We build orchard machinery and sell it through country dealers, who also repair it. Growers are asking for a tracked, radio-controlled ditching machine that opens a fertiliser trench beside fruit trees.

1. Volume is 200 machines a year. It sells at a middle price, so cost counts, but a breakdown in season costs us more.
2. One pass leaves a trench at least 280 mm deep and 300 to 400 mm wide. The operator sets the depth by radio.
3. It creeps at 0.7 km/h or less while digging and drives between jobs at 5 km/h or more.
4. It passes under low branches and between rows: at most 1.05 m high, 1.1 m wide and 3.0 m long, with the digging head at any height.
5. Mass is 700 kg, for our dealers' trailers. Mean ground pressure stays below 30 kPa with 30 kg of soil in the head.
6. With the head raised, everything between the tracks clears the ground by at least 80 mm.
7. It uses the water-cooled single-cylinder diesel that our dealers already service: 20 kW and 87 N m at 2,200 r/min, with drive from the flywheel on the left. Its feet take four M12 bolts, 242 mm apart across and 390 mm along, in slots that allow 30 mm of slide.
8. Parked with the engine stopped, it holds on a 20 degree slope.
9. Radio range is at least 80 m. If the signal is lost or the stop button is pressed, engine, tracks and digging head stop without help.
10. A root or stone that jams the head must not break the drive.
11. It works in mud, wet grass and stony soil, in air up to 25 °C.
12. Dealers replace worn digging parts with hand tools, and buy bearings, seals and belts from ordinary trade stock.

## Design

**What soil, slope and trees ask**

1. *Loads.* I size each final drive for 600 N m. At the sprocket's 103 mm pitch radius (9 × 72 / 2π) that is 5.8 kN, more than the 4.1 kN of weight on each track, so the track slips first. Parking on 20 degrees asks 830 kg × 9.81 × sin 20° × 0.103 m = 287 N m.

2. *Head behind the tracks.* A head in front would leave the tracks straddling an open trench, their inner edges only 125 mm from its walls. Trailing it keeps them on firm ground. The engine sits low on two rails, with the travel gearbox ahead of it.

**A driven head that swings through 50 degrees**

3. *The arm pivots about its own input shaft.* Were the belt pulley on the next shaft, 91.5 mm from the pivot, its distance from the engine would change by 44 mm over the swing and the belts would go slack. On the pivot it does not change.

4. *Gears down the arm.* A chain on wheels of 148 mm would pull 580 / 0.074 = 7.8 kN, stretch, and need a tensioner inside a sealed case. Three idler gears reach the cutter without adjustment. The reduction is 224/150 × 41/20 × 37/17 = 6.7, giving 330 r/min and 580 N m.

5. *The clutch is the fuse.* Full engine torque is 130 N m at the arm's input. The clutch slips at 200 N m, which limits the cutter to 892 N m. Without oil pressure it opens and a spring brake stops the blades.

6. *Two rings beside a narrow case.* Each carries eight blades of hardened C45, turned in and out alternately and held by two M12 bolts. They sweep 503 mm and cut 359 mm wide. A share under the case splits the 97 mm strip that the blades miss.

7. *Lift.* A 40 mm cylinder at 120 bar pushes 15.1 kN on a lever of at least 138 mm: 2,080 N m. Even 200 kg hung at the cutter, 0.644 m out, asks 1,260 N m. A pilot check valve holds the height.

**Creeping, driving and turning**

8. *Gears rather than hydraulic track motors.* At 160 bar, 600 N m needs motors of 236 cm³ each. At 149 r/min the pair would take 70 l/min, with a large pump and an oil cooler. Three gears and reverse in two ranges need neither and give ratios from 154 to 14.8, or 0.55 to 5.8 km/h. The travel clutch carries 160 N m against 125 needed.

9. *Steering inside the gearbox.* A cylinder draws one pinion's dogs out, then presses its cone into a brake cup. Friction on dogs, teeth and shaft at full load asks about 0.1 × (9.7 + 8.2 + 8.2) kN = 2.6 kN; the cylinder gives 4.9 kN after its return spring. Clear of their keyways, the 40 mm half shafts twist by 600 N m / 12,570 mm³ = 48 MPa. The keyed sections, and bending by the track's pull, have still to be worked out.

10. *Parking brake behind every sliding gear.* Its 60 N m become 60 × 67/17 × 52/20 = 615 N m at the sprockets, in neutral too. Springs close it and oil opens it.

11. *Tracks.* Bought rubber tracks 180 mm wide run on four rollers and a sprung idler a side, and lie flat over 0.93 m.

**Frame, covers and services**

12. *Frame.* Square tubes of 60 × 4 in S235 carry laser-cut plates. Welded plates move, so shims take up the gap to the machined gearbox.

13. *Covers.* Bent sheets are 2 mm; flat panels that carry nothing are 1.5 mm, to save mass. A closed guard covers the main belts. The small generator belt could draw in a hand, so it and both its pulleys run in a guard of their own, bolted to the engine.

14. *Oil and wires.* A small pump charges an accumulator and then runs unloaded. Four valve sections serve lift, steering, travel clutch with parking brake, and cutter clutch. Fans and control board draw at most 30 A of the generator's 35 A. Nothing electric rides on the arm; its clutch hose arrives beside the pivot.

**Making 200 a year**

- Plates and covers: laser cut, folded where needed, welded in jigs. This needs no dies of its own.
- Gear cases, housings, trunnions, engine pulley: sand-cast iron, with draft, machining stock on pads, and bores finished by milling or turning.
- Gears: 16MnCr5, hobbed, case hardened, ground in the bore. The larger wheel of each sliding pair in the travel gearbox is a separate piece, so the hob can run out. Tooth ends that slide into mesh are pointed.
- Shafts: mostly turned 42CrMo4. The two with integral pinions are 16MnCr5.
- Bought: engine, radiator, tracks, belts, clutches, parking brake, cylinders, valves, radio, bearings, seals.

**Assembly and service**

1. Weld and paint frame, hood and covers.
2. Fit rollers, idlers and recoil springs, then tank, valves, battery and controls on the deck.
3. Build the travel gearbox in its left half, close it and bolt it between its cheeks. Add sprockets, clutch, radiator and tracks, each track laid on with its sprocket off.
4. Fit the lift cylinder. Close the guard over the generator belt, lower the engine in and add the belt jockey.
5. Build the arm, lower it into its towers, pin the cylinder and lay on the belts.
6. Fit share, cutter rings and hood, then the covers.

Two jack screws slide the engine to tighten the travel belts; the jockey tightens the cutter's. Two nipples grease the pivot.

**Check against the brief**

1. Volume: met by the processes chosen. Price: not costed; the parts must be priced before release. Breakdowns: bearing and gear lives are not yet calculated, and must be.
2. Trench: met by geometry, 314 mm deep, 296 mm in the strip behind the share, and 359 mm wide (280 and 300 to 400 asked). Depth is set by radio but judged by eye.
3. Speed: met, 0.55 and 5.8 km/h at rated engine speed (limits 0.7 and 5). Whether 20 kW holds the creep in hard soil is to be tested.
4. Size: met. With the head raised, about 0.92 m high and 2.64 m long; 0.99 m wide (at most 1.05, 3.0 and 1.1).
5. Mass: missed. I estimate 800 kg, to be confirmed on the scales. Some 100 kg must come out before release, or the buyer must confirm that the dealers' trailers can carry it. Ground pressure: met on that estimate, 830 × 9.81 / (2 × 0.18 × 0.93) = 24 kPa, below 30.
6. Clearance: met, 125 mm under the raised blades against 80.
7. Engine: met; the pads match its feet, 242 × 390 mm, and its slide is used. Cooling is under 11.
8. Parking: met by calculation, 615 against 287 N m.
9. Radio: receiver rated for 100 m, to be tested among trees. Stopping: the button cuts the fuel solenoid and both clutches, and springs brake tracks and head. A lost signal opens the clutches; the control board must be programmed to cut the fuel too. Both are to be tested.
10. Jamming: slip clutch fitted; gears, keys and shafts must be checked by calculation at its 200 N m, then tested on buried stone.
11. Heat: radiator estimated at 21 kW in 30 °C air, to be compared with the engine maker's figure for coolant heat and tested. Mud: seals sit behind turning cups at the cutter, to be tested.
12. Repair: met for the blades and share, which are bolted, and for bearings and belts, which are standard sizes. Whether the trade stocks the cutter's 50 × 68 × 7 seal is to be confirmed. The tail's lip wears too, but is welded to the hood: it must be bolted on.

The model does not yet have the changes named in points 5 and 12 above, nor those below: it still has the excess mass and the welded lip. Which castings, plates and wheels can be lighter has to be worked out against their loads.

Weak spots still open:

- Gears are changed by hand at a standstill; the buyer must say whether that will do.
- To tighten or change the generator belt, its guard must come off. It has to move 40 mm to the right to clear the pulleys, and the oil tank's ports leave it 22 mm, so the tank must first be drained and lifted out. Its ports must move to another side, and the deck's edge, which leaves only 38 mm, must be notched.
- Until the trench opens, the tail rests on the ground and loads the hood's arms, whose stress I have yet to work out. At full depth its lip also scrapes up to 13 mm off the strip behind the share.
- The inner blades end about 7 mm short of a bearing boss, so even one bent toward the case turns inside it; 15 mm longer, they would overlap its edge by 8 mm and pass only 4 mm from it. A blade bent some 6 mm toward the case still strikes the share, so a bent blade must be replaced at once. Before release the share must be narrowed or the blades stiffened.
- Thick sections of the input housing, trunnions and engine pulley may hold shrinkage voids; first castings must be sawn open.

design.py (build123d, millimetres) builds the pieces and their assembly, and ends with product, the parts list, where each made piece names the folder of its shop programs. Its other words: bodies: what moves as one, the first standing still; joins: how the copies of a body hold; joints: a tree, each at 0 in the pose drawn; stops: copies that meet at the end of a range; loops: pins that close a linkage; couples: gears, screws, belts and cables; followers: pushed along until they touch; rolls: how it runs on the floor; springs: their two ends; cables: drawn only; order: each copy with the way it comes from, and how far; show: about six seconds of the product at work; along: threaded on before the wire is fixed; pushed: stays until it is moved on; digs: goes into the ground; yearly: how many are made in a year; spec: the ratings, loads, sizes and flows of such a product; drives: what moves each axis; tools: tool points with their payload. Part 1 of 6:

FILE: design.py
"""Tracked orchard ditching machine: a radio-controlled diesel crawler with a rotary cutter on a swinging gear case.

Front is +y, the cutter trails at -y, and every shaft lies along x. A place given as two numbers is (y, z).
"""

import functools
import math

from build123d import *


def toward(centre, distance, angle):
    return (centre[0] + distance * math.cos(math.radians(angle)), centre[1] + distance * math.sin(math.radians(angle)))


def ring_of(centre, circle_d, count, first=0):
    return [toward(centre, circle_d / 2, first + 360 * k / count) for k in range(count)]


def bearing_of(a, b):
    return math.degrees(math.atan2(b[1] - a[1], b[0] - a[0]))


def apart(teeth, other, module=3):
    return module * (teeth + other) / 2


def meshed(centre, teeth, spin, other, other_teeth):
    """The angle at which the other gear's first tooth stands when it meshes with this one."""
    line = bearing_of(centre, other)
    return (line + 180 + 180 / other_teeth - (spin - line) * teeth / other_teeth) % (360 / other_teeth)


# Main axes
SIDES = (1, -1)  # right, left
CRANK = (540, 475)
SPROCKET = (1060, 240)
PIVOT = (-260, 500)
ARM_DROP = 21  # the arm below level, with the cutter just clear of the ground
LIFT_UP, LIFT_DOWN = 10, 40
ENGINE_RPM, ENGINE_NM = 2200, 87

# Fits and standard parts
PRESS = 0.02  # a pressed shaft over its bore
TIGHT = 0.04  # the same where nothing else holds it
SEAT = 0.01  # k5 under a bearing
END_FLOAT = 0.15  # behind a bearing in a blind seat
SLIP = 0.05  # a sliding shaft under its bore
LEAD_IN = 0.8
BACKLASH = 0.2  # off each gear's teeth
DRAFT = 1.5
B6204, B6206, B6208, B6305 = (20, 47, 14), (30, 62, 16), (40, 80, 18), (25, 62, 17)  # bore, outside, width; an NJ206 has the sizes of a 6206
AXK5578, THRUST_RACE_T, THRUST_WASHER_T = (55, 78, 3), 5, 1  # a needle thrust cage, its shaft washer WS 81111 and its thin washer AS 5578
B30208 = (40, 80, 19.75, 18, 16)  # bore, outside, in all, inner ring, outer ring
TIGHT_SEAT = B6204[1] - PRESS  # N7 round an outer ring that turns, or that has no shoulder behind it
SHAFT_SEAL, AXLE_SEAL, CUTTER_SEAL, WIPER = (40, 62, 7), (50, 80, 8), (50, 68, 7), (16, 24, 3)  # DIN 3760: bore, outside, width
CLIP_47, CLIP_55, CLIP_62 = (47, 1.75, 49.5, 1.85, 4.4, 6.4), (55, 2, 52, 2.15, 5.4, 7.2), (62, 2, 65, 2.15, 5.5, 7.3)  # DIN 471 and 472: seat, thickness, groove, its width, back, lug
SHOULDER_GAP = 1  # each hub is clamped on a seal sleeve and its bearing, so far short of the shaft's step
FRAME_SHIM, ROLLER_SHIM, GEARBOX_SHIM = 1, (10.5, 28), (17, 35)  # between a welded plate and a machined face, picked from 0.2 to 2 thick
KEY_6, KEY_8, KEY_10, KEY_12 = (6, 6, 3.5), (8, 7, 4), (10, 8, 5), (12, 8, 5)  # DIN 6885: width, height, depth in the shaft
KEY_LONG, KEY_MID, KEY_AXLE, KEY_HEAD, KEY_FINAL, KEY_HUB, KEY_GEAR, KEY_SHORT, KEY_RIM = 225, 100, 90, 80, 56, 50, 40, 32, 14
HEX_HEAD = {8: (13, 5.3), 10: (16, 6.4), 12: (18, 7.5), 16: (24, 10)}  # ISO 4017: across flats, height
NUT_H = {8: 6.8, 10: 8.4, 12: 10.8, 16: 14.8}
PLAIN_WASHER = {10: (10.5, 20, 2), 12: (13, 24, 2.5)}  # ISO 7089: bore, outside, thickness
CLEAR = {3: 3.2, 4: 4.5, 6: 6.6, 8: 9, 10: 11, 12: 13.5, 16: 17.5}
END_TAP, END_TAP_DEPTH = 10, 26  # in the end of a shaft
WASHER_D, AXLE_WASHER_D, WASHER_T = 40, 52, 5
HUB_D, HUB_SEAT, HUB_L = 28, 54, 56  # seat of the two clutch pulleys; the hub stands proud of it
BELT_W, BELT_H, BELT_TOP, BELT_ANGLE = 17, 11, 4.2, 40  # ISO 4184 section B, lying straight
GROOVE_W, GROOVE_PITCH, GROOVE_DEPTH, GROOVE_ANGLES, SMALL_PULLEY = 14, 19, 15, (34, 38), 190  # ISO 4183 section B: a bent belt's flanks close, the more so on a small pulley
GREASE_NIPPLE_D = 6  # thread, major diameter
GREASE_NIPPLE_DEEP = 5.5  # length of the thread
GREASE_NIPPLE_AF = 7  # hexagon, across flats
GREASE_NIPPLE_BODY = 3  # height of the hexagon
GREASE_NIPPLE_ANGLE = 0  # the head's lean from the thread's axis
GREASE_NIPPLE_Z = 3  # height at which the head's axis leaves the thread's
GREASE_NIPPLE_OUT = 0  # along the head's axis to its foot
GREASE_NIPPLE_HEAD = 6.5  # diameter of the head's bead, which the coupler grips

# Travel gearbox: three speeds and reverse in two ranges, steering dogs and brakes, final gears and a parking brake
MODULE, FACE = 3, 20
Z_PINION, Z_LOW, Z_SECOND, Z_SECOND_WHEEL, Z_EVEN, Z_CENTRE = 17, 55, 26, 46, 36, 67
Z_STEER, Z_FINAL, FINAL_SHIFT = 20, 52, 0.5  # the pinion's profile is shifted out by so many modules, and the wheel's in
STEER_RISE = 13
STEER = toward(SPROCKET, apart(Z_STEER, Z_FINAL), STEER_RISE)
RANGE = toward(STEER, apart(Z_PINION, Z_CENTRE), 73)
COUNTER = toward(RANGE, apart(Z_PINION, Z_LOW), 131)
INPUT = toward(COUNTER, apart(Z_PINION, Z_LOW), 163)
REVERSE = toward(INPUT, apart(Z_PINION, Z_SECOND), -76)
INPUT_SPIN, COUNTER_SPIN, RANGE_SPIN = 65.7, 245.4, 141.5  # where the keys stand
POINT_D, POINT_DEPTH = 12, 5.5  # a 90 degree cutter, fed into each gap as far as the pitch circle, points the tooth ends that slide into mesh
STEER_SPIN = meshed(RANGE, Z_PINION, RANGE_SPIN, STEER, Z_CENTRE)
FINAL_SPIN = meshed(STEER, Z_STEER, STEER_SPIN, SPROCKET, Z_FINAL)
REVERSE_SPIN = meshed(COUNTER, Z_EVEN, COUNTER_SPIN, REVERSE, Z_SECOND)
GEAR_BORE, NECK_D, NECK_W, COLLAR_D, COLLAR_W = 25, 38, 21, 44, 6
RIM_SEAT, RIM_TIGHT, RIM_FLANGE_D, RIM_FLANGE_W = 50, 0.05, 56, 3  # a cluster's larger wheel is hobbed apart, and keyed and pressed on; the fit alone carries 350 Nm
STACK = 116  # the counter gears fill from -STACK to STACK
X_FIRST, X_SECOND, X_LOW, X_THIRD = -72, -10, 12, STACK - FACE  # left faces of the meshes
FIRST_SHIFT, SPEED_SHIFT, RANGE_SHIFT, STEER_SHIFT = 44, 32.5, 43, 10
X_SPEED = X_SECOND + SPEED_SHIFT  # in neutral
PINION_W = FACE + 2
SPACERS = [(-STACK + FACE, X_FIRST), (X_FIRST + FACE, X_SECOND), (X_SECOND + FACE + PINION_W, X_THIRD)]
STEER_BORE = 38  # with both tracks at their slip torque the shaft bends by 135 MPa at most, and each NJ206 takes 10.6 kN
CAP_D, CAP_T, ANVIL_WAY = B6204[1], 4, 36  # an anvil backs countershaft and steering bearing through the left half while they are pressed; caps then shut both bores
DOGS, DOG_H, DOG_BORE, DOG_PLAY, DOG_POCKET_R, DOG_CORNER = 3, 8, 40, 10, 33, 4.5  # cut from the pinion's hub and hardened with it: 62 MPa on their flanks; the play is in degrees
DOG_GAP = (360 / DOGS + DOG_PLAY) / 2
WEB_CIRCLE, WEB_WINDOW_D = 126, 40
WEB_HOLES, WEB_WINDOWS = ring_of((0, 0), WEB_CIRCLE, 3), ring_of((0, 0), WEB_CIRCLE, 6, 30)
LOW_WEB, FINAL_WEB = (ring_of((0, 0), 108, 10, 18), 25), (ring_of((0, 0), 106, 10, 18), 20)  # holes that lighten a wheel: centres, diameter
X_DOG, X_CLIP, X_TEETH, X_FINAL, X_TEETH_END = 3, 14, 46.5, 61, 91  # along a steering pinion: dog tips, circlip, start of its teeth, and both faces of the final gear
X_NEEDLES = X_TEETH - THRUST_RACE_T - AXK5578[2] - THRUST_WASHER_T  # the fork draws the pinion by a needle bearing, and pushes it back by a hardened washer
X_CONE, CONE_D, CONE_W, CONE_LAND, CONE_ANGLE, CONE_BORE, CONE_SEAT = 92, 92, 14, 1, 12, 54, 54.07  # steering brake: 220 Nm at its sprocket
CUP_D, CUP_CIRCLE, CUP_T = 130, 112, 18
CUP_SCREWS = ring_of(STEER, CUP_CIRCLE, 3, STEER_RISE)
FORK_T, FORK_REACH, LONG_FORK_REACH, FORK_JAW, FORK_EYE, FORK_PLAY = 20, 72, 101, 14, 0.9, 0.4  # the eye's radius is so many rail diameters
FORK_SPAN, TOOL_FORK_SPAN = 80, 125  # degrees of jaw each side; the short jaws pass the neighbouring gears
STEER_REACH, STEER_RAIL_D, STEER_EYE_R, X_STEER_RAIL = 96, 40, 32, 12  # at 140 bar the rail bends by 90 MPa at the fork's weld
OIL_WAY, X_OIL_WAY = KEY_8, 50  # a groove along the rail's underside joins the pocket under its cylinder to the case
RAIL_D, RAIL_BODY_D, RAIL_END, RANGE_RAIL_END, KNOB_THREAD, KNOB_DEPTH, RELIEF = 16, 20, 292, 268, 10, 14, 3
FIRST_WAY, SPEED_WAY, RANGE_WAY, STEER_WAY = 115, 60, 55, -25  # from each shaft to its rail
FIRST_RAIL, SPEED_RAIL = toward(INPUT, FORK_REACH, FIRST_WAY), toward(INPUT, FORK_REACH, SPEED_WAY)
RANGE_RAIL, STEER_RAIL = toward(RANGE, LONG_FORK_REACH, RANGE_WAY), toward(STEER, STEER_REACH, STEER_WAY)
HAND_RAILS = [(FIRST_RAIL, FIRST_WAY), (SPEED_RAIL, SPEED_WAY), (RANGE_RAIL, RANGE_WAY)]
PLUNGER_D, PLUNGER_L, PLUNGER_BALL, PLUNGER_NOSE, NOTCH_DEPTH, X_DETENT = 8, 16, 4.5, 8.2, 1, 141
# A pin between the first and speed rails lets one leave neutral only while the other is in it
X_INTERLOCK, INTERLOCK_D, INTERLOCK_PLAY = -141, 8, 0.15
INTERLOCK_WAY, RAIL_GAP = bearing_of(FIRST_RAIL, SPEED_RAIL), math.dist(FIRST_RAIL, SPEED_RAIL)
INTERLOCK_L = round(RAIL_GAP - RAIL_D + SLIP + NOTCH_DEPTH - INTERLOCK_PLAY, 1)
INTERLOCK_PADS = [toward(FIRST_RAIL, RAIL_GAP * k / 3, INTERLOCK_WAY) for k in (1, 2)]
CASE_WALL, CASE_FLANGE, CASE_FLANGE_T, CASE_BOLT_LINE = 7, 27, 12, 17.5
X_SEAT, X_FLOOR, X_SKIN, X_BLIND, X_STEER_BLIND, X_PAD, X_GUIDE = 121, 124, 132, 143, 145, 150, 70  # levels of a case half
TRAVEL_ROOM = [(SPROCKET, 86), (STEER, 110), (STEER_RAIL, 38), (RANGE, 95), (RANGE_RAIL, 30), (COUNTER, 95), (SPEED_RAIL, 30), (FIRST_RAIL, 30), (INPUT, 69)]
TRAVEL_SCREWS, DOWEL_D, DOWEL_L = 12, 8, 20
DOWEL_SLOT = 10  # in each right half the second dowel stands in a slot of its own width, which points at the first
MOUNT_D, MOUNTS = 16, [(1005, 335), (1005, 395), (1075, 350)]
AXLE_WALL = [TRAVEL_ROOM[0], (STEER, 54), (MOUNTS[2], 8), (MOUNTS[0], 8)]  # here the side is thick, and leads the track's pull from the axle's boss into the rim and the mounts
PLUG_D, TRAVEL_PLUGS = 16, [(1118, 172), (1268, 410), (1135, 523)]  # drain, level, filler with breather; the reverse gear and first wheel dip
HOUSING_D, HOUSING_FLANGE_D, HOUSING_FLANGE_T, HOUSING_CIRCLE, HOUSING_SCREWS, HOUSING_BORE = 76, 124, 12, 104, 6, 54
AXLE_HOUSING_D, AXLE_FLANGE_D, AXLE_CIRCLE, AXLE_BORE = 92, 134, 116, 73  # the two that carry the sprockets
X_INNER_BEARING, X_OUTER_BEARING, X_AXLE_BEARING, X_HOUSING_END, X_HUB = 126, 323, 325, 353, 359
LIP_D = 56  # in the case: it holds the input shaft's inner bearing against its housing
HOUSINGS = {SPROCKET: (AXLE_HOUSING_D, AXLE_FLANGE_D, AXLE_BORE), INPUT: (HOUSING_D, HOUSING_FLANGE_D, LIP_D)}  # seat, pad and lip in the case
RAM_CIRCLE = 72
RAM_SCREWS = ring_of(STEER_RAIL, RAM_CIRCLE, 2, STEER_WAY + 90)
RAM_D, RAM_L, RAM_FLANGE_T, RAM_BORE, RAM_PORT, RAM_STEM, RAM_STEM_L, RAM_GLAND, RAM_TRAVEL, RAM_SPRING_N = 56, 78, 10, 32, 22, 20, 80, 27, 14, 1000
CLUTCH_D, TRAVEL_PULLEY_D, RELEASE_D, RELEASE_SCREWS, RELEASE_SCREW_Z, RELEASE_PORT = 180, 125, 104, (120, 240), 10, 66
RELEASE_L, TOOL_RELEASE_L, RELEASE_GAP, TOOL_PORT_WAY = 45, 28, 1, 234
# The parking brake sits on the range shaft, behind every sliding gear: its 60 Nm are 610 Nm at the sprockets, and a slope of 20 degrees asks 280
BRAKE_D, BRAKE_L, BRAKE_CIRCLE, BRAKE_SPIGOT, BRAKE_BORE, BRAKE_HUB_D, X_BRAKE_HUB, BRAKE_PORT = 110, 50, 92, 4, 19, 34, (152, 188), 67
BRAKE_SCREWS = ring_of(RANGE, BRAKE_CIRCLE, 4, 45)
# A drop latch lies in one of two grooves of the range rail, whose cluster is too heavy for its detent alone
X_LATCH, LATCH_T, LATCH_W, LATCH_L, LATCH_LIFT, LATCH_PIN, LATCH_GROOVE_D, LATCH_GROOVE_W = 253, 5, 24, 105, 25, 10, 12, 8
LATCH = (RANGE_RAIL[0] + 55, RANGE_RAIL[1] + (LATCH_GROOVE_D + LATCH_W) / 2)
LATCH_PINS = [LATCH, toward(toward(LATCH, 50, 180 - LATCH_LIFT), (LATCH_W + LATCH_PIN) / 2, 90 - LATCH_LIFT)]  # pivot, stop

# Tool transmission, in the arm's frame: the pivot is (0, 0) and the arm runs toward -y
TOOL_MODULE, TOOL_FACE, Z_HEAD, Z_REDUCTION, Z_TOOL_PINION, Z_TRAIN = 4, 32, 20, 41, 17, 37
HEAD_FACE, HEAD_BORE, HEAD_NECK_D, HEAD_COLLAR_D, LAY_BORE = 24, 32, 46, 52, 40  # at full power the shafts bend by 100 and 65 MPa
HEAD = (0, 0)
LAYSHAFT = (-apart(Z_HEAD, Z_REDUCTION), 0)
TRAIN = [(LAYSHAFT[0] - apart(Z_TOOL_PINION, Z_TRAIN, TOOL_MODULE) - k * TOOL_MODULE * Z_TRAIN, 0) for k in range(4)]
IDLER_GEARS, CUTTER = TRAIN[:3], TRAIN[3]
IDLER_WEB = (ring_of((0, 0), 88, 8, 22.5), 25)
HEAD_SPIN = 0
LAY_SPIN = meshed(HEAD, Z_HEAD, HEAD_SPIN, LAYSHAFT, Z_REDUCTION)
TRAIN_SPINS = [meshed(LAYSHAFT, Z_TOOL_PINION, LAY_SPIN, TRAIN[0], Z_TRAIN)]
for here, there in zip(TRAIN, TRAIN[1:]):
    TRAIN_SPINS.append(meshed(here, Z_TRAIN, TRAIN_SPINS[-1], there, Z_TRAIN))
TRAIN_SPINS[3] += 7 * 360 / Z_TRAIN
LEG_ROOM, BOX_ROOM = [(HEAD, 99), (CUTTER, 85)], [(HEAD, 99), (LAYSHAFT, 71)]
T_SEAT, T_FLOOR, T_SKIN, T_BLIND, T_PAD = 23, 26, 33, 45, 52  # levels of the trenching case
BOX_SEAT, BOX_FLOOR, BOX_SKIN, BOX_PAD = 219, 222, 230, 240  # levels of the upper box, left of the middle
BOX_RIB, BOX_RIB_D, BOX_RIB_END = (-68, 84), 10, 200
X_MESH, TOOL_SHIFT, TOOL_WAY, TOOL_DETENT, TOOL_RAIL_END = -45, 26, 110, 41, 124
X_LEVER_HUB, X_LEVER, X_LEVER_PIN, LEVER_HUB_D, LEVER_PIN_D = 91, 100, 114, 28, 6
TOOL_RAIL = toward(HEAD, FORK_REACH, TOOL_WAY)
LUG, LUG_R, PIN_D, PIN_PLAY = (-90, -150), 22, 20, 0.2
LUG_ROOM = [((LUG[0], -90), 30), (LUG, LUG_R)]
FEET = [(-252, -45), (-252, 42), (-300, -45), (-300, 42)]
TOOL_SCREWS, CUTTER_SEAT, SHIM_T = 16, 44, 0.5  # the shims are picked for 0.1 of end play
TOOL_PLUGS = [(-348, 58), (-575, -64), (41, 71)]  # level, drain, filler with breather; the reduction gear dips at every depth
CUP_FLOOR = T_SEAT + B30208[2] + SHIM_T + 0.05
TRUNNION_D, TRUNNION_SPIGOT, TRUNNION_SHOULDER, TRUNNION_L, TRUNNION_BEARING = HOUSING_D - 0.1, 4, 22, 71, 42
TRUNNION_CLIP = TRUNNION_BEARING + B6206[2]  # a circlip holds the head shaft's bearing against its shoulder
BUSH_D, BUSH_FLANGE_D, BUSH_FLANGE_T, BUSH_PLAY, EYE_T, EYE_R = 86, 98, 3, 1, 20, 54
BUSH_BORE = HOUSING_D + 0.1  # it closes by 0.07 in the eye
EYE_BOLTS = [(-45, -88), (25, -95), (88, -58), (86, -5)]  # from the pivot
GREASE_WAY, GREASE_D = 80, 4
ENGINE_PULLEY_D, TOOL_PULLEY_D = 150, 224
TOOL_BELT_X = [-330 - k * GROOVE_PITCH for k in range(4)]  # cogged belts, 7 kW each
TRAVEL_BELT_X = [-410 - k * GROOVE_PITCH for k in range(2)]
X_TOOL_HUB, X_TOOL_BEARING = -318, -BOX_PAD - TRUNNION_BEARING
LEVER_D, LEVER_BEND, LEVER_LEGS, LEVER_TURN, LEVER_RISE, LEVER_ROLL, LEVER_ROOT = 12, 30, (256, 192), 81, 30, 17, 9

# Cutter
CUTTER_HUB_D, CUTTER_BORE, X_CUTTER_HUB, X_CUTTER_END, X_RING, RING_T, CUTTER_WASHER_D = 70, 38, 60, 130, 108, 12, 56
RING_R, RING_W, SPOKE_W, BLADES, SEAT_W, SEAT_R = 152, 26, 36, 8, 84, 187
BLADE_T, BLADE_W, BLADE_HOLES, BLADE_BOLT_R, BLADE_ROOT_R = 6, 80, 46, 168, 150
BLADE_ROOT, BLADE_CUP, BLADE_TIP, BLADE_BEND = 68, 60, 65, 14  # the blades cut 359 wide, so that the tail, 350 at the ground, clears the trench's walls
BLADE_EDGE, BLADE_SWEEP, BLADE_POINT, BLADE_BEVEL, BLADE_LAND = 35, 20, 18, 30, 1
GUARD_BORE, GUARD_WALL, X_WRAP = 108, 4, 38  # a cup turns round each nose of the case and keeps grass and grit off the seal
# The share leads the case, and splits the strip between the two rings into the path of their inner blades
SHARE, SHARE_WALL, SHARE_Z, SHARE_Y, SHARE_MITRE, SHARE_LUG_R, SHANK_T = 63, 6, -188, (CUTTER[0] - 163, CUTTER[0] + 190), 20, 24, 10
SHARE_BOLTS = [(CUTTER[0] + y, -130) for y in (0, 140)]
SHARE_ROOM = [(centre, SHARE_LUG_R) for centre in SHARE_BOLTS]

# Hood: its plate lies in a frame of its own, with the origin at the middle of the top edge
HOOD_TOP, HOOD_SLOPE, HOOD_T = (-726, 812), 40, 5
HOOD_HALF, HOOD_V_HALF, HOOD_V, HOOD_SHOULDER, HOOD_FOOT_HALF, HOOD_L = 291, 230, 226, 308, 176, 428
HOOD_BOLTS, HOOD_SPARE = [(154, -112), (260, -22)], [(272, -61), (272, -100)]
CHEEK_H, CHEEK_OUT = 45, 10
TAIL_CENTRE, TAIL_R, TAIL_T, RIB_R, RIB_T, TAIL_FROM, TAIL_TO = (-800, 220), 372, 3, 400.7, 6, 123, 177
TAIL_HALF, TAIL_FLARE, LIP_T = 146, 5.8, 5  # over the ribs at the bottom; each rib leans out
STUB, STUB_SIZE, STUB_WALL, FOOT_T, HOOD_ARM_X, HOOD_ARM_T, PAD_T = (-545, 495), 40, 3, 10, 200, 10, 10
ARM_JAW, ARM_JAW_TIP, ARM_PLAY = 24, 6, 0.4  # each arm forks round its stub and is welded to the top, back and underside
STAY_T, STAY_BOLTS, RAMP_L, RAMP_HALF = 8, [(-70, -48), (-70, -135)], 125, 166  # under the plate
WING_T, WING_OUT, WING_IN, WING_BEND_Z, WING_TIP, WING_RAKE = 5, 311, 200, 560, (-722, 840), 92
SKIRT_IN, SKIRT_OUT, SKIRT_Z = 115, 283, 274

# Running gear
TRACK_X, TRACK_W, TRACK_PITCH, CARCASS, LUG_H, HORN_H = 395, 180, 72, 14, 18, 24
WHEEL_R, ROLLER_R, SPROCKET_TEETH, SPROCKET_T, SPROCKET_TIP = 97, 60, 9, 20, 114
IDLER_R = 125
IDLER = (-31, CARCASS + LUG_H + IDLER_R)
ROLLER_SINK = 1  # the three rollers on the straight run press so far into the rubber
ROLLERS = [(438 + 154 * k, CARCASS + LUG_H + ROLLER_R - ROLLER_SINK * (k < 3)) for k in range(4)]
TRACK_WHEELS = [(SPROCKET, WHEEL_R), (IDLER, IDLER_R), (ROLLERS[-1], ROLLER_R)]
CORD = SPROCKET_TEETH * TRACK_PITCH / (2 * math.pi) - WHEEL_R  # steel cords, outside the inner face
WINDOW_W, WINDOW_L, HORN_IN, HORN_OUT = 24, 44, 13, 27
WHEEL_W, TREAD_W, WHEEL_WAIST, WHEEL_SPIGOT, WHEEL_BORE, AXLE_D = 92, 15, 64, 60, 40, 25
IDLER_RIM, IDLER_NAVE_R, IDLER_SPOKES, IDLER_SPOKE_W = 20, 48, 5, 18
BEAM_T, BEAM_IN, BEAM_TOP, BEAM_LOW, BEAM_Y, MUD_HOLE, MUD_HOLE_Z = 6, 58, 230, 66, (-80, 107, 938), (100, 70), 128
MUD_HOLE_RISES = (38, 38, 0)  # the front hole stays under its cross tube
YOKE_T, YOKE_H, YOKE_BEND, YOKE_BACK, RECOIL, TAKE_UP, LET_IN, GUIDE_D = 10, 60, 15, 129, 20, 25, 8, 18
# The spring is caged on its rod, 6.35 kN fitted and 11.2 kN (685 MPa) at the stop; two nuts at the anchor set the track without letting it out
# A full pull forward puts 6.3 kN on the idler. At the stop its 6204 take 5.6 of their 6.55 kN, and the sprocket's outer 6208 takes 14 of its 19
SPRING_D, SPRING_WIRE, SPRING_L, SPRING_FREE, SPRING_COILS, SPRING_SEAT_T, STOP_TUBE = 90, 16, 192, 218, 6.75, 10, (52, 2.5)
ANCHOR_T, TENSION_ROD = 12, 320
SPROCKET_HUB_D, SPROCKET_HUB_L, AXLE_SHOULDER_D = 62, 98, 47  # at the slip torque its two keys bear with 85 MPa, and the half shaft twists by 48

# Frame
TUBE, TUBE_WALL, CROSS_Z, CROSS_Y = 60, 4, 200, (350, 790)
RAIL_X, RAIL_Z, RAIL_Y = X_PAD + FRAME_SHIM - TUBE / 2, CROSS_Z + TUBE, (-180, 930)
RAIL_TOP = RAIL_Z + TUBE / 2
REAR_TUBE_X, REAR_TUBE_Y = (-300, 170), RAIL_Y[0] + TUBE / 2
ENGINE_PAD_T, ENGINE_BOLT_Y, ENGINE_FOOT_Y, ENGINE_SLIDE = 20, (345, 735), (317, 773), (-10, 20)
JACK_Y, JACK_Z, JACK_T, JACK_L = 798, RAIL_TOP + 30, 12, 70  # two screws push the engine back and tighten the travel belts
PLATE_T, CHEEK_T, TOWER_T, ANCHOR_LUG_T = 8, 10, 12, 25
GUSSET_T, GUSSET_W, GUSSET_LAP, GUSSET_H, GUSSET_TIP = 6, 72, 44, 200, 8  # lapped on the rear tube, they brace the towers against the cutter's side load
TOWER_FRONT, TOWER_FRONT_Z = PIVOT[0] + 120, (PIVOT[1] - 60, PIVOT[1] + 22)  # the left tower's edge that carries the jockey plate
RAM_FOOT = (157, 305)
BULKHEAD_Y, FRAME_BAR, DECK_Z, DECK_T, DECK_X = (2, 922), 40, 402, 3, (285, 484)
JOCKEY, JOCKEY_SLOT, JOCKEY_D, JOCKEY_W, X_JOCKEY_PLATE = (-60, 420), (420, 494), 150, 81, -286  # beside the large pulley the slot takes up 78 of belt, half of it for the engine's slide
JOCKEY_BORE, JOCKEY_WEB_T, JOCKEY_FLANGE, JOCKEY_BEND, JOCKEY_NOTCH = 140, 6, 44, 12, 44
BAR, BAR_X, BAR_END = 20, (-232, 186), 1304

# Body
SKIN_T, INFILL_T, SKIN_R, TOP_Z, FLOOR_Z = 2, 1.5, 3, 740, 386  # flat panels that carry nothing are of the thinner sheet
BODY_X, SEAM_X, RIGHT_TOP_X, NOSE_X = (-290, 492), (-129, 212), 280, 250
BAY_X, BAY_Y, BOX_END, BROW_Y = -186, 790, 932, 1310
NOSE_Y, NOSE_Z, GRILLE_SLOT, GRILLE_PITCH = 1404, 704, (220, 18), 24  # ahead of the brow the nose falls away over the radiator
PANEL_Z, SKIRT_LOW, PANEL_LIP, CORNER_R, BAY_RIM_H = 565, 332, 32, 25, 24
FILLER, FILLER_HOLE, SLIT = (398, 593), 100, (251, 610, 710)
COVER_SCREWS = [(298, 716), (298, 352), (476, 366)]
FRONT_SCREWS = [(298, 716), (472, 420)]
BONNET_SCREWS = [(-266, 500), (-266, 420)]
PANEL_SCREWS = [(-116, 585)]
REAR_SCREWS = COVER_SCREWS + BONNET_SCREWS + PANEL_SCREWS
LIP_SCREW_Y = (BULKHEAD_Y[0] + PLATE_T + PANEL_LIP) / 2
LIP_SCREWS = [(x, LIP_SCREW_Y) for x in (-30, 145)]  # down through the cross panel's lip, into tabs on the bulkhead
NOSE_SCREW_Y = 1285
STOP_BUTTON, ISOLATOR, SWITCH_HOLE, SWITCH_T = (415, 660), (352, 660), 22.5, 4
SWITCH_Y, SWITCH_NOTCH = BULKHEAD_Y[1] + PLATE_T, ((325, 450), 690)  # the cover lifts off past switches and receiver
RECEIVER, RECEIVER_EARS, RECEIVER_BOOT = (388, 490), 32, 10
GUARD_X = -490
GUARD_LINE = [(1185, 398), (1185, 535), (1098, 626), (-316, 626), (-388, 550), (-388, 321)]  # its floor runs 23 above the track's lugs
GUARD_SEAM, SEAM_GAP = 290, 2  # the band is in two lengths, which meet over a tab
GUARD_TABS = [(-369, 360), (-30, 607), (GUARD_SEAM, 607), (700, 607), (1166, 430)]
GUARD_HOLES, GUARD_HOLE_D = [(-455, y) for y in (790, 860)], 8
GUARD_PLUGS, GUARD_PLUG_D = [(-420, y) for y in (725, 865, 1005)], 25  # over the travel belts, to try their tension
TAB, X_GUARD_WALL, GUARD_WALL_END = 34, -298, 16

# Engine and what is sold with it
ENGINE_Z = RAIL_TOP + ENGINE_PAD_T
BLOCK_X, BLOCK_Y, BLOCK_TOP, FOOT_H = (-160, 200), (375, 705), 600, 20
HEAD_X, HEAD_Y, HEAD_Z = (-85, 95), (50, 150), (390, 560)
FLYWHEEL_D, FLYWHEEL_X, PULLEY_CIRCLE, PULLEY_PILOT = 425, (-250, -170), 68, 40
TANK_X, TANK_Y, TANK_TOP, TANK_R = (-132, 270), (55, 770), 772, 48
FILLER_CAP = (48, 620)
ELBOW_X, ELBOW_Y, ELBOW_H = (-8, 122), (200, 470), 44
HOSE_D, CLIP_W, CLEANER, CLEANER_D, CLEANER_Z = 50, 12, (222, 862), 96, (600, 828)
SILENCER, SILENCER_D, SILENCER_X, PIPE_D = (-82, 550), 124, (28, 352), 40
GENERATOR, GENERATOR_D, GENERATOR_X, X_FAN_BELT, FAN_PULLEYS = (835, 425), 116, (70, 205), 232, (140, 70)
BELT_GUARD, BELT_GUARD_X, BELT_GUARD_POSTS, BELT_GUARD_T = [(CRANK, 78), (GENERATOR, 50)], (202, 245), [(640, 465), (765, 453)], 3  # round the generator's belt, with room for the slide that tightens it
PUMP, PUMP_X, PUMP_LOOP_R = (420, 545), (200, 272), 55  # its hoses, like the radiator's, have slack for the engine's slide
THERMOSTAT, WATER_PUMP, WATER_D, WATER_NECK_Y = (55, 530), (170, 520), 32, 760  # x and z on the block's front
RELAY, THROTTLE = ((-100, -60), (705, 740), (545, 590)), ((150, 195), (195, 245), (430, 476))
OIL_SWITCH, HEAT_SWITCH, SENDER_L = (620, 575), (345, 560), 18
# The fans draw 0.56 m3/s through a core of 0.14 m2, which sheds 21 kW or more with the coolant at 95 C and the air at 30
RADIATOR_X, RADIATOR_Y, RADIATOR_Z, HEADER_W, SHROUD_Y = (-282, 242), (1356, 1398), (392, 700), 32, 1328  # in the nose
FAN_X, FAN_D, FAN_Y, FAN_MOTOR, RADIATOR_SCREW_Y, EAR_T = (-135, 95), 228, 1303, (76, 36), (1238, 1262), 4
JOCKEY_R = JOCKEY_D / 2 + BELT_TOP

# Lift cylinder 40/25 x 150 with forks
RAM_TUBE, RAM_PISTON, RAM_ROD, RAM_CLOSED, RAM_STROKE, CLEVIS_W, CLEVIS_R, CLEVIS_DEPTH = 50, 40, 25, 330, 150, 50, 20, 34

# In the right box, on the deck
DECK_TOP = DECK_Z + DECK_T
X_DECK, BATTERY_Z = sum(DECK_X) / 2, DECK_TOP + SKIN_T
BATTERY_Y, BATTERY_W, BATTERY_H, STRAP_W = (45, 287), 175, 190, 30  # EN 50342 size L2
VALVE_Y, VALVE_W, VALVE_H, SECTIONS = (322, 446), 150, 96, 4
OIL_Y, OIL_W, OIL_H, OIL_T, NECK_H = (482, 722), 180, 160, 2, 135
OIL_PORT_D, OIL_NECK_D, OIL_PIPE_WALL, OIL_PORTS = 20, 42, 3, [(OIL_Y[0] + 50, DECK_TOP + z) for z in (40, 130)]
OIL_PORT_L, OIL_CAP_D, OIL_CAP_PITCH, OIL_CAP_DEPTH, ACCUMULATOR_D, ACCUMULATOR_H = 28, 54, 1.5, 12, 80, 140
X_OIL_MOUTH = X_DECK - OIL_W / 2 + OIL_T - OIL_PORT_L
CONTROL_Y, CONTROL_W, CONTROL_H, CONTROL_WALL = (750, 900), 150, 60, 3
BOARD_W, BOARD_L, BOARD_T, BOARD_POST, BOARD_HOLES = 130, 124, 1.6, 8, [(x, y) for x in (-60, 60) for y in (-57, 57)]
PLUGS = {"inlet": (-22, 46), "valves": (-48, 35), "engine": (-48, -29.4), "receiver": (50, 22), "switches": (50, -14)}  # first pins on the board
TERMINAL_PITCH = 5.08
STRAP_HOLES = [(X_DECK, BATTERY_Y[0] - 18), (X_DECK, BATTERY_Y[1] + 18)]
VALVE_HOLES = [(X_DECK + side * 62, sum(VALVE_Y) / 2) for side in SIDES]
OIL_HOLES = [(X_DECK + side * 55, y) for side in SIDES for y in (OIL_Y[0] - 14, OIL_Y[1] + 14)]
CONTROL_HOLES = [(X_DECK + side * 45, CONTROL_Y[1] + 10) for side in SIDES]
DECK_HOLES = STRAP_HOLES + VALVE_HOLES + OIL_HOLES + CONTROL_HOLES
DECK_WINDOW = (120, 180)  # under the oil tank, so that no water stands there

LOW = (Align.CENTER, Align.CENTER, Align.MIN)
HIGH = (Align.CENTER, Align.CENTER, Align.MAX)


def at(x, centre, spin=0, way=1):
    """A piece's z along the machine's x (way -1: toward the left), its own x turned up from +y by spin."""
    return Location(Plane(origin=(x, *centre), x_dir=(0, *toward((0, 0), 1, spin)), z_dir=(way, 0, 0)))


def facing(origin, z_dir):
    return Location(Plane(origin=origin, z_dir=z_dir))


def steps(start, rows, lead=LEAD_IN):
    """The outline (r, z) of a row of (diameter, z where it ends), chamfered at both ends; a bore has a negative lead."""
    points, z = [], start
    for d, end in rows:
        points += [(d / 2, z), (d / 2, end)]
        z = end
    (r0, z0), (r1, z1) = points[0], points[-1]
    first = [(r0 - lead, z0), (r0, z0 + abs(lead))] if r0 and lead else points[:1]
    last = [(r1, z1 - abs(lead)), (r1 - lead, z1)] if r1 and lead else points[-1:]
    return first + points[1:-1] + last


def half_section(outside, bore=None):
    bore = bore or [(0, outside[0][1]), (0, outside[-1][1])]
    with BuildSketch(Plane.XZ) as section:
        Polygon(*outside, *bore[::-1], align=None)
    return section.sketch


def spindle(start, rows, bore=None, lead=LEAD_IN):
    """The half section of a stepped round piece; bore is one diameter, or rows like the outside's."""
    if isinstance(bore, (int, float)):
        bore = [(bore, rows[-1][1])]
    return half_section(steps(start, rows, lead), bore and steps(start, bore, -lead))


def tapped_ends(start, end, ends):
    """Bore rows for a shaft with a tapped hole at its "start", its "end" or both."""
    return [(END_TAP, start + END_TAP_DEPTH)] * ("start" in ends) + ([(0, end - END_TAP_DEPTH), (END_TAP, end)] if "end" in ends else [(0, end)])


def loop(wheels, grow=0):
    """The closed line round wheels (centre, radius), taken anticlockwise; it passes a negative radius on its back."""
    normals = [bearing_of(a, b) - math.degrees(math.acos((p - q) / math.dist(a, b))) for (a, p), (b, q) in zip(wheels, wheels[1:] + wheels[:1])]
    edges = []
    for k, (centre, r) in enumerate(wheels):
        come, go, (following, next_r) = normals[k - 1], normals[k], wheels[(k + 1) % len(wheels)]
        wrap = (go - come) % 360 - (360 if r < 0 else 0)
        if abs(wrap) % 360 > 0.01:
            edges.append(Edge.make_three_point_arc(*(toward(centre, r + grow, come + wrap * f) for f in (0, 0.5, 1))))
        edges.append(Edge.make_line(toward(centre, r + grow, go), toward(following, next_r + grow, go)))
    return Wire(edges)


def spaced(line, count, first=0.0):
    return [tuple(round(v, 1) for v in tuple(line.position_at((first + k) / count % 1))[:2]) for k in range(count)]


def folded(points, t, r, plane=Plane.XY):
    """The section of a sheet t thick that lies to the left of the line through points, bent to inside radius r (or one for each bend)."""
    heads = [bearing_of(a, b) for a, b in zip(points, points[1:])]
    radii = r if isinstance(r, tuple) else [r] * len(points)
    faces = []
    for off in (0, t):
        last, edges = toward(points[0], off, heads[0] + 90), []
        for corner, come, go, inside in zip(points[1:], heads, heads[1:], radii):
            turn = (go - come + 180) % 360 - 180
            reach = inside + t if turn > 0 else -inside
            centre = toward(toward(corner, -abs(reach * math.tan(math.radians(turn / 2))), come), reach, come + 90)
            arc = [toward(centre, off - reach, come + 90 + turn * f) for f in (0, 0.5, 1)]
            edges += [Edge.make_line(last, arc[0]), Edge.make_three_point_arc(*arc)]
            last = arc[2]
        faces.append(edges + [Edge.make_line(last, toward(points[-1], off, heads[-1] + 90))])
    ends = [Edge.make_line(p, toward(p, t, head + 90)) for p, head in ((points[0], heads[0]), (points[-1], heads[-1]))]
    return plane * Face(Wire(faces[0] + faces[1] + ends))


def outline(points, radius=0, holes=(), d=0):
    """A plate's outline with rounded corners and round holes of one size."""
    with BuildSketch() as plate:
        Polygon(*(points if sum(a[0] * b[1] - b[0] * a[1] for a, b in zip(points, points[1:] + points[:1])) > 0 else points[::-1]), align=None)
        if radius:
            fillet(plate.vertices(), radius)
        if holes:
            with Locations(*holes):
                Circle(d / 2, mode=Mode.SUBTRACT)
    return plate.sketch


def corners(x0, x1, y0, y1):
    return [(x0, y0), (x1, y0), (x1, y1), (x0, y1)]


def block(xs, ys, zs):
    return Solid.make_box(abs(xs[1] - xs[0]), abs(ys[1] - ys[0]), abs(zs[1] - zs[0]), Plane((min(xs), min(ys), min(zs))))


def rod(a, b, d):
    return Solid.make_cylinder(d / 2, math.dist(a, b), Plane(a, z_dir=Vector(b) - Vector(a)))


def bores(centres, d, z0, z1):
    return [rod((*c, z0), (*c, z1), d) for c in centres]


def bosses(centres, d, root, top, stock=0.0):
    """Cast bosses, d across at the top, with draft; stock stands on that top."""
    lean, height = math.tan(math.radians(2 * DRAFT)), abs(top - root)
    return [Solid.make_cone(d / 2 + height * lean, d / 2 - stock * lean, height + stock, Plane((*c, root), z_dir=(0, 0, top - root))) for c in centres]


def tub(wheels, grow, depth, corner=0, start=0):
    """A drafted body on the line round wheels, from start to depth (either side of z = 0), with a rounded far edge."""
    lean = math.tan(math.radians(DRAFT))
    body = Solid.extrude_taper(Face(loop(wheels, grow - abs(start) * lean)).moved(Pos(0, 0, abs(start))), (0, 0, abs(depth - start)), DRAFT)
    if corner:
        body = body.fillet(corner, body.faces().sort_by(Axis.Z)[-1].edges())
    return body if depth > 0 else body.mirror(Plane.XY)


def flanged_tub(room, skin, corner):
    """The outside of a case half on its flange, with a fillet between them."""
    level = math.copysign(CASE_FLANGE_T, skin)
    with BuildPart() as body:
        add([tub(room, CASE_WALL, skin, corner), tub(room, CASE_FLANGE, level)])
        fillet(next(f for f in body.faces().filter_by(Plane.XY) if abs(f.center().Z - level) < 0.01).inner_wires()[0].edges(), 3)
    return body.part


def teeth(count, module, z=0.0, shift=0.0):
    """A spur gear's outline with a 20 degree involute, the first tooth on +x; its profile is shifted out by so many modules."""
    pitch, lean = module * count / 2, math.radians(20)
    base, tip, root = pitch * math.cos(lean), pitch + (1 + shift) * module, pitch - (1.25 - shift) * module

    def half(r):
        roll = math.acos(min(base / r, 1))
        return math.degrees((math.pi * module / 2 - BACKLASH + 2 * shift * module * math.tan(lean)) / (2 * pitch) + math.tan(lean) - lean - math.tan(roll) + roll)

    blend = (0.4 if shift < 0 else 0.3) * module  # root fillet
    low = max(base, root + blend)
    beside = lambda r, off: (r, half(low) * low / r + math.degrees(off / r))
    foot = [beside(root + blend, 0), beside(root + 0.3 * blend, 0.3 * blend), beside(root, blend)]
    flank = [(r, half(r)) for r in (low, low + 0.42 * (tip - low), tip)]
    edges = []
    for k in range(count):
        spot = lambda r, a: (*toward((0, 0), r, 360 * k / count + a), z)
        edges += [Edge.make_three_point_arc(*(spot(r, way * a) for r, a in arc)) for way in SIDES for arc in (flank, foot)]
        edges.append(Edge.make_three_point_arc(*(spot(tip, f * half(tip)) for f in (-1, 0, 1))))
        edges.append(Edge.make_three_point_arc(spot(*foot[2]), spot(root, 180 / count), spot(root, 360 / count - foot[2][1])))
        if low > root + blend:
            edges += [Edge.make_line(spot(root + blend, way * foot[0][1]), spot(low, way * half(low))) for way in SIDES]
    return Face(Wire(edges))


def hub_keyway(bore, key, z0, z1, twin=False):
    """On the +x side of a bore; twin adds one opposite."""
    reach = bore / 2 + key[1] - key[2] + 0.3
    return block((-reach * twin, reach), (-key[0] / 2, key[0] / 2), (z0, z1))


def shaft_keyway(d, key, length, middle):
    with BuildPart() as way:
        with BuildSketch(Plane((round(d) / 2 - key[2], 0, middle), x_dir=(0, 0, 1), z_dir=(1, 0, 0))):
            SlotOverall(length, key[0])
        extrude(amount=key[1])
    return way.part


def key_seat(d, key, middle=0):
    return Location(Plane((d / 2 - key[2], 0, middle), x_dir=(0, 0, 1), z_dir=(1, 0, 0)))


def key_at(x, centre, spin, d, key):
    return at(x, centre, spin) * key_seat(d, key)


def grooved(pitch_d, middles):
    """The outline (r, z) across a pulley's B grooves."""
    rim, slope = pitch_d / 2 + BELT_TOP, math.tan(math.radians(GROOVE_ANGLES[pitch_d > SMALL_PULLEY] / 2))
    mouth = GROOVE_W / 2 + BELT_TOP * slope
    floor = mouth - GROOVE_DEPTH * slope
    return [p for z in middles for p in ((rim, z - mouth), (rim - GROOVE_DEPTH, z - floor), (rim - GROOVE_DEPTH, z + floor), (rim, z + mouth))]


# ---- Standard parts ----


def make_bolt(d, length):
    flats, head = HEX_HEAD[d]
    with BuildPart() as bolt:
        with BuildSketch():
            RegularPolygon(flats / 2, 6, major_radius=False)
        extrude(amount=head)
        Cylinder(d / 2, length, align=HIGH)
    return bolt.part


def make_cap_screw(d, length):
    with BuildPart() as screw:
        Cylinder({3: 5.5, 4: 7, 6: 10, 8: 13, 10: 16}[d] / 2, d, align=LOW)
        Cylinder(d / 2, length, align=HIGH)
        with BuildSketch(Plane.XY.offset(d)):
            RegularPolygon(0.38 * d, 6, major_radius=False)
        extrude(amount=-d / 2, mode=Mode.SUBTRACT)
    return screw.part


def make_set_screw(d, length):
    with BuildPart() as screw:
        Cylinder(d / 2, length, align=HIGH)
        with BuildSketch():
            RegularPolygon(d / 4, 6, major_radius=False)
        extrude(amount=-d / 2, mode=Mode.SUBTRACT)
    return screw.part


def make_nut(d, collar=0.0):
    with BuildPart() as nut:
        with BuildSketch():
            RegularPolygon(HEX_HEAD[d][0] / 2, 6, major_radius=False)
        extrude(amount=NUT_H[d])
        Cylinder(HEX_HEAD[d][0] / 2 - 0.6, NUT_H[d] + collar, align=LOW)
        Hole(d / 2)
    return nut.part


def make_ring(bore, outside, width, lead=0.0):
    with BuildPart() as ring:
        revolve(spindle(0, [(outside, width)], bore, lead), Axis.Z)
    return ring.part


def race_d(size):
    return size[0] + 0.32 * (size[1] - size[0])


def make_inner_ring(size):
    return make_ring(size[0], race_d(size), size[2])


def make_outer_ring(size):
    return make_ring(race_d(size) + 0.2, size[1], size[2])


def make_bearing_cup():
    _, outside, _, _, width = B30208
    with BuildPart() as cup:
        revolve(half_section([(outside / 2, 0), (outside / 2, width)], [(32.4, 0), (36.4, width)]), Axis.Z)
    return cup.part


def make_bearing_cone():
    bore, _, whole, width, cup = B30208
    with BuildPart() as cone:
        revolve(half_section([(24, whole - width), (32.8, whole - width), (36.35, cup), (27, cup + 1.5), (27, whole)], [(bore / 2, whole - width), (bore / 2, whole)]), Axis.Z)
    return cone.part


def make_seal(size):
    lip, outside, width = size[0] / 2, size[1] / 2, size[2]
    with BuildPart() as seal:
        revolve(half_section([(outside, 0), (outside, width)], [(outside - 2, 0), (outside - 2, width - 2), (lip + 3, width - 2), (lip + 3, 1), (lip, 2), (lip, width)]), Axis.Z)
    return seal.part


def make_circlip(size):
    """As it lies in its groove, on a shaft or in a bore; its gap is on +x."""
    seat, t, groove, _, back, lug = size
    r, way = groove / 2, math.copysign(1, seat - groove)
    with BuildPart() as clip:
        with BuildSketch():
            Circle(max(r, r + way * back))
            Circle(min(r, r + way * back), mode=Mode.SUBTRACT)
            with Locations(*[toward((0, 0), r + way * (lug + 0.5) / 2, side * 12) for side in SIDES]):
                Circle((lug - 0.5) / 2)
                Circle(1.25, mode=Mode.SUBTRACT)
            add(outline([(0, 0), toward((0, 0), groove, -6), toward((0, 0), groove, 6)]), mode=Mode.SUBTRACT)
        extrude(amount=t)
    return clip.part


def clip_groove(size, z):
    """The half section of a circlip's groove, from z up."""
    seat, _, groove, width = size[:4]
    return Plane.XZ * outline(corners(groove / 2, seat - groove / 2, z, z + width))


def make_stud(d, length):
    with BuildPart() as stud:
        Cylinder(d / 2, length, align=HIGH)
    return stud.part


def make_shoulder_screw():
    top = LATCH_T + 8
    with BuildPart() as screw:
        revolve(spindle(-13, [(8, 0), (LATCH_PIN, LATCH_T + 1), (16, top)], lead=0.5), Axis.Z)
        with BuildSketch(Plane.XY.offset(top)):
            RegularPolygon(2.5, 6, major_radius=False)
        extrude(amount=-4, mode=Mode.SUBTRACT)
    return screw.part


def make_breather():
    with BuildPart() as plug:
        revolve(spindle(-10, [(PLUG_D, 10), (20, 18)], [(6, 12), (0, 18)], 0), Axis.Z)
        with BuildSketch():
            RegularPolygon(11, 6, major_radius=False)
            Circle(3, mode=Mode.SUBTRACT)
        extrude(amount=7)
        add(rod((-PLUG_D, 0, 8.5), (PLUG_D, 0, 8.5), 2), mode=Mode.SUBTRACT)
    return plug.part


def make_key(key, length):
    with BuildPart() as bar:
        with BuildSketch():
            SlotOverall(length, key[0])
        extrude(amount=key[1])
    return bar.part


def make_dowel(d, length):
    with BuildPart() as pin:
        revolve(spindle(0, [(d, length)], lead=d / 10), Axis.Z)
    return pin.part


def make_ball_knob(d, stud=KNOB_THREAD):
    with BuildPart() as knob:
        with Locations((0, 0, 0.42 * d)):
            Sphere(d / 2)
        split(bisect_by=Plane.XY)
        Cylinder(stud / 2, KNOB_DEPTH + 2, align=LOW, mode=Mode.SUBTRACT)
    return knob.part


def make_oil_plug():
    with BuildPart() as plug:  # DIN 908
        Cylinder(10.5, 3, align=LOW)
        Cylinder(PLUG_D / 2, 12, align=HIGH)
        with BuildSketch(Plane.XY.offset(3)):
            RegularPolygon(4, 6, major_radius=False)
        extrude(amount=-7, mode=Mode.SUBTRACT)
    return plug.part

def make_grease_nipple_nipple():
    lean = math.radians(GREASE_NIPPLE_ANGLE)
    along = (math.sin(lean), 0, math.cos(lean))
    with BuildPart() as nipple:
        Cylinder(GREASE_NIPPLE_D / 2, GREASE_NIPPLE_DEEP, align=(Align.CENTER, Align.CENTER, Align.MAX))
        chamfer(nipple.edges().group_by(Axis.Z)[0], 0.6)
        with BuildSketch():
            RegularPolygon(GREASE_NIPPLE_AF / 2, 6, major_radius=False, rotation=30)  # a flat faces +x
        extrude(amount=GREASE_NIPPLE_BODY)
        with BuildSketch(Plane(origin=(0, 0, GREASE_NIPPLE_Z), x_dir=(along[2], 0, -along[0]), z_dir=(0, -1, 0))):  # half the head
            f = GREASE_NIPPLE_OUT
            Polygon((0, 0), (3, 0), (3, f), (2.45, f + 1.4), (2.45, f + 2.8), (GREASE_NIPPLE_HEAD / 2, f + 3.8), (GREASE_NIPPLE_HEAD / 2, f + 4.9), (1.6, f + 7.5), (0, f + 7.5), align=None)
        revolve(axis=Axis((0, 0, GREASE_NIPPLE_Z), along))
        with Locations(Plane(origin=(0, 0, GREASE_NIPPLE_Z), x_dir=(along[2], 0, -along[0]), z_dir=along).offset(GREASE_NIPPLE_OUT + 7.5)):
            Cylinder(1, 1, mode=Mode.SUBTRACT)
            with Locations((0, 0, -0.9)):
                Sphere(0.9)  # the ball that closes it
        with Locations((0, 0, -GREASE_NIPPLE_DEEP)):
            Cylinder(1.25, GREASE_NIPPLE_DEEP + GREASE_NIPPLE_Z, align=(Align.CENTER, Align.CENTER, Align.MIN), mode=Mode.SUBTRACT)
    return nipple.part


def make_plunger_body():
    with BuildPart() as body:
        revolve(spindle(0, [(PLUNGER_D, PLUNGER_L)], [(PLUNGER_BALL + 0.1, 6), (0, PLUNGER_L)], 0), Axis.Z)
        add(block((-PLUNGER_D, PLUNGER_D), (-0.6, 0.6), (PLUNGER_L - 2, PLUNGER_L)), mode=Mode.SUBTRACT)
    return body.part


def make_plunger_ball():
    with BuildPart() as ball:
        Sphere(PLUNGER_BALL / 2)
    return ball.part


def make_belt(wheels, width=BELT_W, height=BELT_H, top=BELT_TOP):
    line = loop(wheels)
    low = width / 2 - height * math.tan(math.radians(BELT_ANGLE / 2))
    with BuildPart() as belt:
        with BuildSketch(Plane(line.position_at(0), x_dir=line.tangent_at(0).cross(Vector(0, 0, 1)), z_dir=line.tangent_at(0))):
            Polygon((top, -width / 2), (top, width / 2), (top - height, low), (top - height, -low), align=None)
        sweep(path=line)
    return belt.part


def make_end_washer(d=WASHER_D):
    with BuildPart() as washer:
        Cylinder(d / 2, WASHER_T, align=LOW)
        Hole(CLEAR[END_TAP] / 2)
    return washer.part


# ---- Travel gearbox ----


def pointing():
    """What the cutter takes from one gap: its tip ends at the origin, and comes in from +x."""
    r = POINT_D / 2
    with BuildPart() as cut:
        revolve(Plane.YZ * outline([(0, 0), (r, r), (0, r)]), Axis.Z, 180)
        extrude(Plane.YZ * outline([(0, 0), (r, r), (-r, r)]), r, dir=(1, 0, 0))
    return cut.part


def gear(bore, rims, hub, module=MODULE, key=KEY_8, twin=False, pointed=(), shift=0.0, web=None):
    """A gear blank of hub rows from z = 0, with rims of (teeth, from, to), a keyway and holes in its web; pointed lists the tooth ends (teeth, z, way they face) that enter a mesh."""
    with BuildPart() as wheel:
        revolve(spindle(0, hub, lead=0), Axis.Z)
        for count, z0, z1 in rims:
            extrude(teeth(count, module, z0, shift), z1 - z0, dir=(0, 0, 1))
        revolve(half_section(steps(0, [(bore, hub[-1][1])], -LEAD_IN)), Axis.Z, mode=Mode.SUBTRACT)
        if key:
            add(hub_keyway(bore, key, 0, hub[-1][1], twin), mode=Mode.SUBTRACT)
        if web:
            add(bores(*web, 0, hub[-1][1]), mode=Mode.SUBTRACT)
        for count, z, way in pointed:
            with Locations(Plane((0, 0, z - way * POINT_DEPTH), x_dir=(1, 0, 0), z_dir=(0, 0, way))):
                with PolarLocations(module * count / 2, count, 180 / count):
                    add(pointing(), mode=Mode.SUBTRACT)
    return wheel.part


CLUSTER_L, RIM_SEAT_Z = 2 * FACE + NECK_W, FACE + NECK_W + RIM_FLANGE_W
RIM_KEYWAY = (RIM_SEAT, KEY_6, KEY_RIM, (RIM_SEAT_Z + CLUSTER_L) / 2)
POINTED = {
    "Sliding pinion": [(Z_PINION, 0, -1), (Z_PINION, FACE, 1)],
    "Speed cluster": [(Z_SECOND, 0, -1)],
    "Speed wheel": [(Z_EVEN, FACE, 1)],
    "Range cluster": [(Z_EVEN, 0, -1)],
    "Range wheel": [(Z_LOW, FACE, 1)],
    "First wheel": [(Z_LOW, 0, -1)],
    "Second wheel": [(Z_SECOND_WHEEL, FACE, 1)],
    "Third wheel": [(Z_EVEN, 0, -1)],
    "Low pinion": [(Z_PINION, PINION_W, 1)],
    "Reverse gear": [(Z_SECOND, X_SEAT - STACK + FACE, 1)],
    "Head pinion": [(Z_HEAD, 0, -1)],
    "Reduction gear": [(Z_REDUCTION, 0, -1)],
}


def make_plain_gear(name, count, width=FACE, web=None):
    return gear(GEAR_BORE, [(count, 0, width)], [(NECK_D, width)], pointed=POINTED[name], web=web)


COLLAR_SEAT, REVERSE_BUSH = NECK_D - 1.5, (20, 23, 25)


def make_sliding_pinion():
    return gear(GEAR_BORE, [(Z_PINION, 0, FACE)], [(NECK_D, FACE + NECK_W), (COLLAR_SEAT + TIGHT, FACE + NECK_W + COLLAR_W)], pointed=POINTED["Sliding pinion"])


def make_pinion_collar():
    """It closes the fork's groove once the teeth are pointed."""
    return make_ring(COLLAR_SEAT, COLLAR_D, COLLAR_W, 0.3)


def make_cluster(name, count):
    """The smaller gear of a sliding pair, with the fork's groove and the seat of the larger one; all of that lies under its roots, so the hob runs through."""
    hub = [(NECK_D, FACE + NECK_W), (RIM_FLANGE_D, RIM_SEAT_Z), (RIM_SEAT + RIM_TIGHT, CLUSTER_L)]
    with BuildPart() as cluster:
        add(gear(GEAR_BORE, [(count, 0, FACE)], hub, pointed=POINTED[name]))
        chamfer(cluster.faces().sort_by(Axis.Z)[-1].outer_wire().edges(), 0.5)
        add(shaft_keyway(*RIM_KEYWAY), mode=Mode.SUBTRACT)
    return cluster.part


def make_cluster_wheel(name, count, web=None):
    with BuildPart() as wheel:
        add(gear(RIM_SEAT, [(count, 0, FACE)], [(RIM_FLANGE_D, FACE)], key=KEY_6, pointed=POINTED[name], web=web))
        revolve(half_section([(RIM_FLANGE_D / 2 + 1, 0), (RIM_FLANGE_D / 2 + 1, RIM_FLANGE_W), (RIM_SEAT / 2 + LEAD_IN, RIM_FLANGE_W), (RIM_SEAT / 2, RIM_FLANGE_W + LEAD_IN)]), Axis.Z, mode=Mode.SUBTRACT)
    return wheel.part


def make_reverse_gear():
    hub = X_SEAT - STACK
    return gear(REVERSE_BUSH[1], [(Z_SECOND, hub, hub + FACE)], [(NECK_D, hub + FACE)], key=None, pointed=POINTED["Reverse gear"])


def dog_gaps(first):
    """The sectors that are milled out between the dogs of a steering clutch; their flanks are radial."""
    with BuildSketch() as gap:
        Circle(DOG_POCKET_R)
        add(outline([(0, 0), *[toward((0, 0), 2 * DOG_POCKET_R, side * DOG_GAP / 2) for side in SIDES]]), mode=Mode.INTERSECT)
        fillet([v for v in gap.vertices() if abs(v.Y) > 1], DOG_CORNER)
        Circle(STEER_BORE / 4, mode=Mode.SUBTRACT)
    return [Rot(0, 0, first + 360 * k / DOGS) * gap.sketch for k in range(DOGS)]


def make_centre_gear():
    with BuildPart() as wheel:
        add(gear(STEER_BORE, [(Z_CENTRE, 0, FACE)], [(2 * DOG_POCKET_R, FACE)], key=None))
        with BuildSketch(Plane.XY, Plane.XY.offset(FACE - DOG_H)):
            add(dog_gaps(0))
        extrude(amount=DOG_H, mode=Mode.SUBTRACT)
        add(bores(WEB_HOLES, CLEAR[8], 0, FACE) + bores(WEB_WINDOWS, WEB_WINDOW_D, 0, FACE), mode=Mode.SUBTRACT)
    return wheel.part


def make_steering_pinion():
    """From the tips of its dogs: the hub that takes circlip, fork and thrust bearing, the teeth, and the seat of the brake cone."""
    start, end = X_TEETH - X_DOG, X_CONE - X_DOG
    with BuildPart() as pinion:
        add(gear(STEER_BORE, [(Z_STEER, start, end)], [(AXK5578[0], end), (CONE_SEAT, end + CONE_W)], key=None, shift=FINAL_SHIFT))
        chamfer([pinion.faces().sort_by(Axis.Z)[k].outer_wire().edge() for k in (0, -1)], 0.5)
        Cylinder(DOG_BORE / 2, DOG_H + 1, align=LOW, mode=Mode.SUBTRACT)
        revolve(clip_groove(CLIP_55, X_CLIP - X_DOG), Axis.Z, mode=Mode.SUBTRACT)
        with BuildSketch():
            add(dog_gaps(180 / DOGS))
        extrude(amount=DOG_H, mode=Mode.SUBTRACT)
    return pinion.part


def make_thrust_race():
    return make_ring(*AXK5578[:2], THRUST_RACE_T, 0.6)


def make_thrust_needles():
    """The cage, with the thin washer that lies on the fork."""
    return make_ring(AXK5578[0] + 0.2, AXK5578[1], THRUST_WASHER_T + AXK5578[2] - SLIP)


def make_thrust_washer():
    return make_ring(AXK5578[0] + 0.1, AXK5578[1], THRUST_WASHER_T)


FINAL_BORE = B6208[0] + SEAT - TIGHT  # shrunk on: the fit alone carries the slip torque


def make_final_gear():
    length = X_INNER_BEARING - X_FINAL
    return gear(FINAL_BORE, [(Z_FINAL, 0, X_TEETH_END - X_FINAL)], [(62, length - 3), (50, length)], key=KEY_12, twin=True, shift=-FINAL_SHIFT, web=FINAL_WEB)


def cone_r(depth):
    return CONE_D / 2 - depth * math.tan(math.radians(CONE_ANGLE))


def make_brake_cone():
    with BuildPart() as cone:
        revolve(half_section([(cone_r(0), 0), (cone_r(0), CONE_LAND), (cone_r(CONE_W - CONE_LAND), CONE_W)], steps(0, [(CONE_BORE, CONE_W)], -0.5)), Axis.Z)
    return cone.part


def make_brake_cup():
    with BuildPart() as cup:
        revolve(half_section(steps(0, [(CUP_D, CUP_T)]), [(cone_r(0), 0), (cone_r(CUP_T - 1), CUP_T - 1), (cone_r(CUP_T - 1), CUP_T)]), Axis.Z)
        add(bores(ring_of((0, 0), CUP_CIRCLE, 3), CLEAR[8], 0, CUP_T), mode=Mode.SUBTRACT)
    return cup.part


def make_spacer(k):
    length = SPACERS[k][1] - SPACERS[k][0]
    with BuildPart() as spacer:
        revolve(spindle(0, [(NECK_D, length)], GEAR_BORE + 0.2), Axis.Z)
        add(hub_keyway(GEAR_BORE, KEY_8, 0, length), mode=Mode.SUBTRACT)
    return spacer.part


def make_thrust_ring():
    return make_ring(B6204[0] + 0.1, 28, X_SEAT - STACK, 0.3)
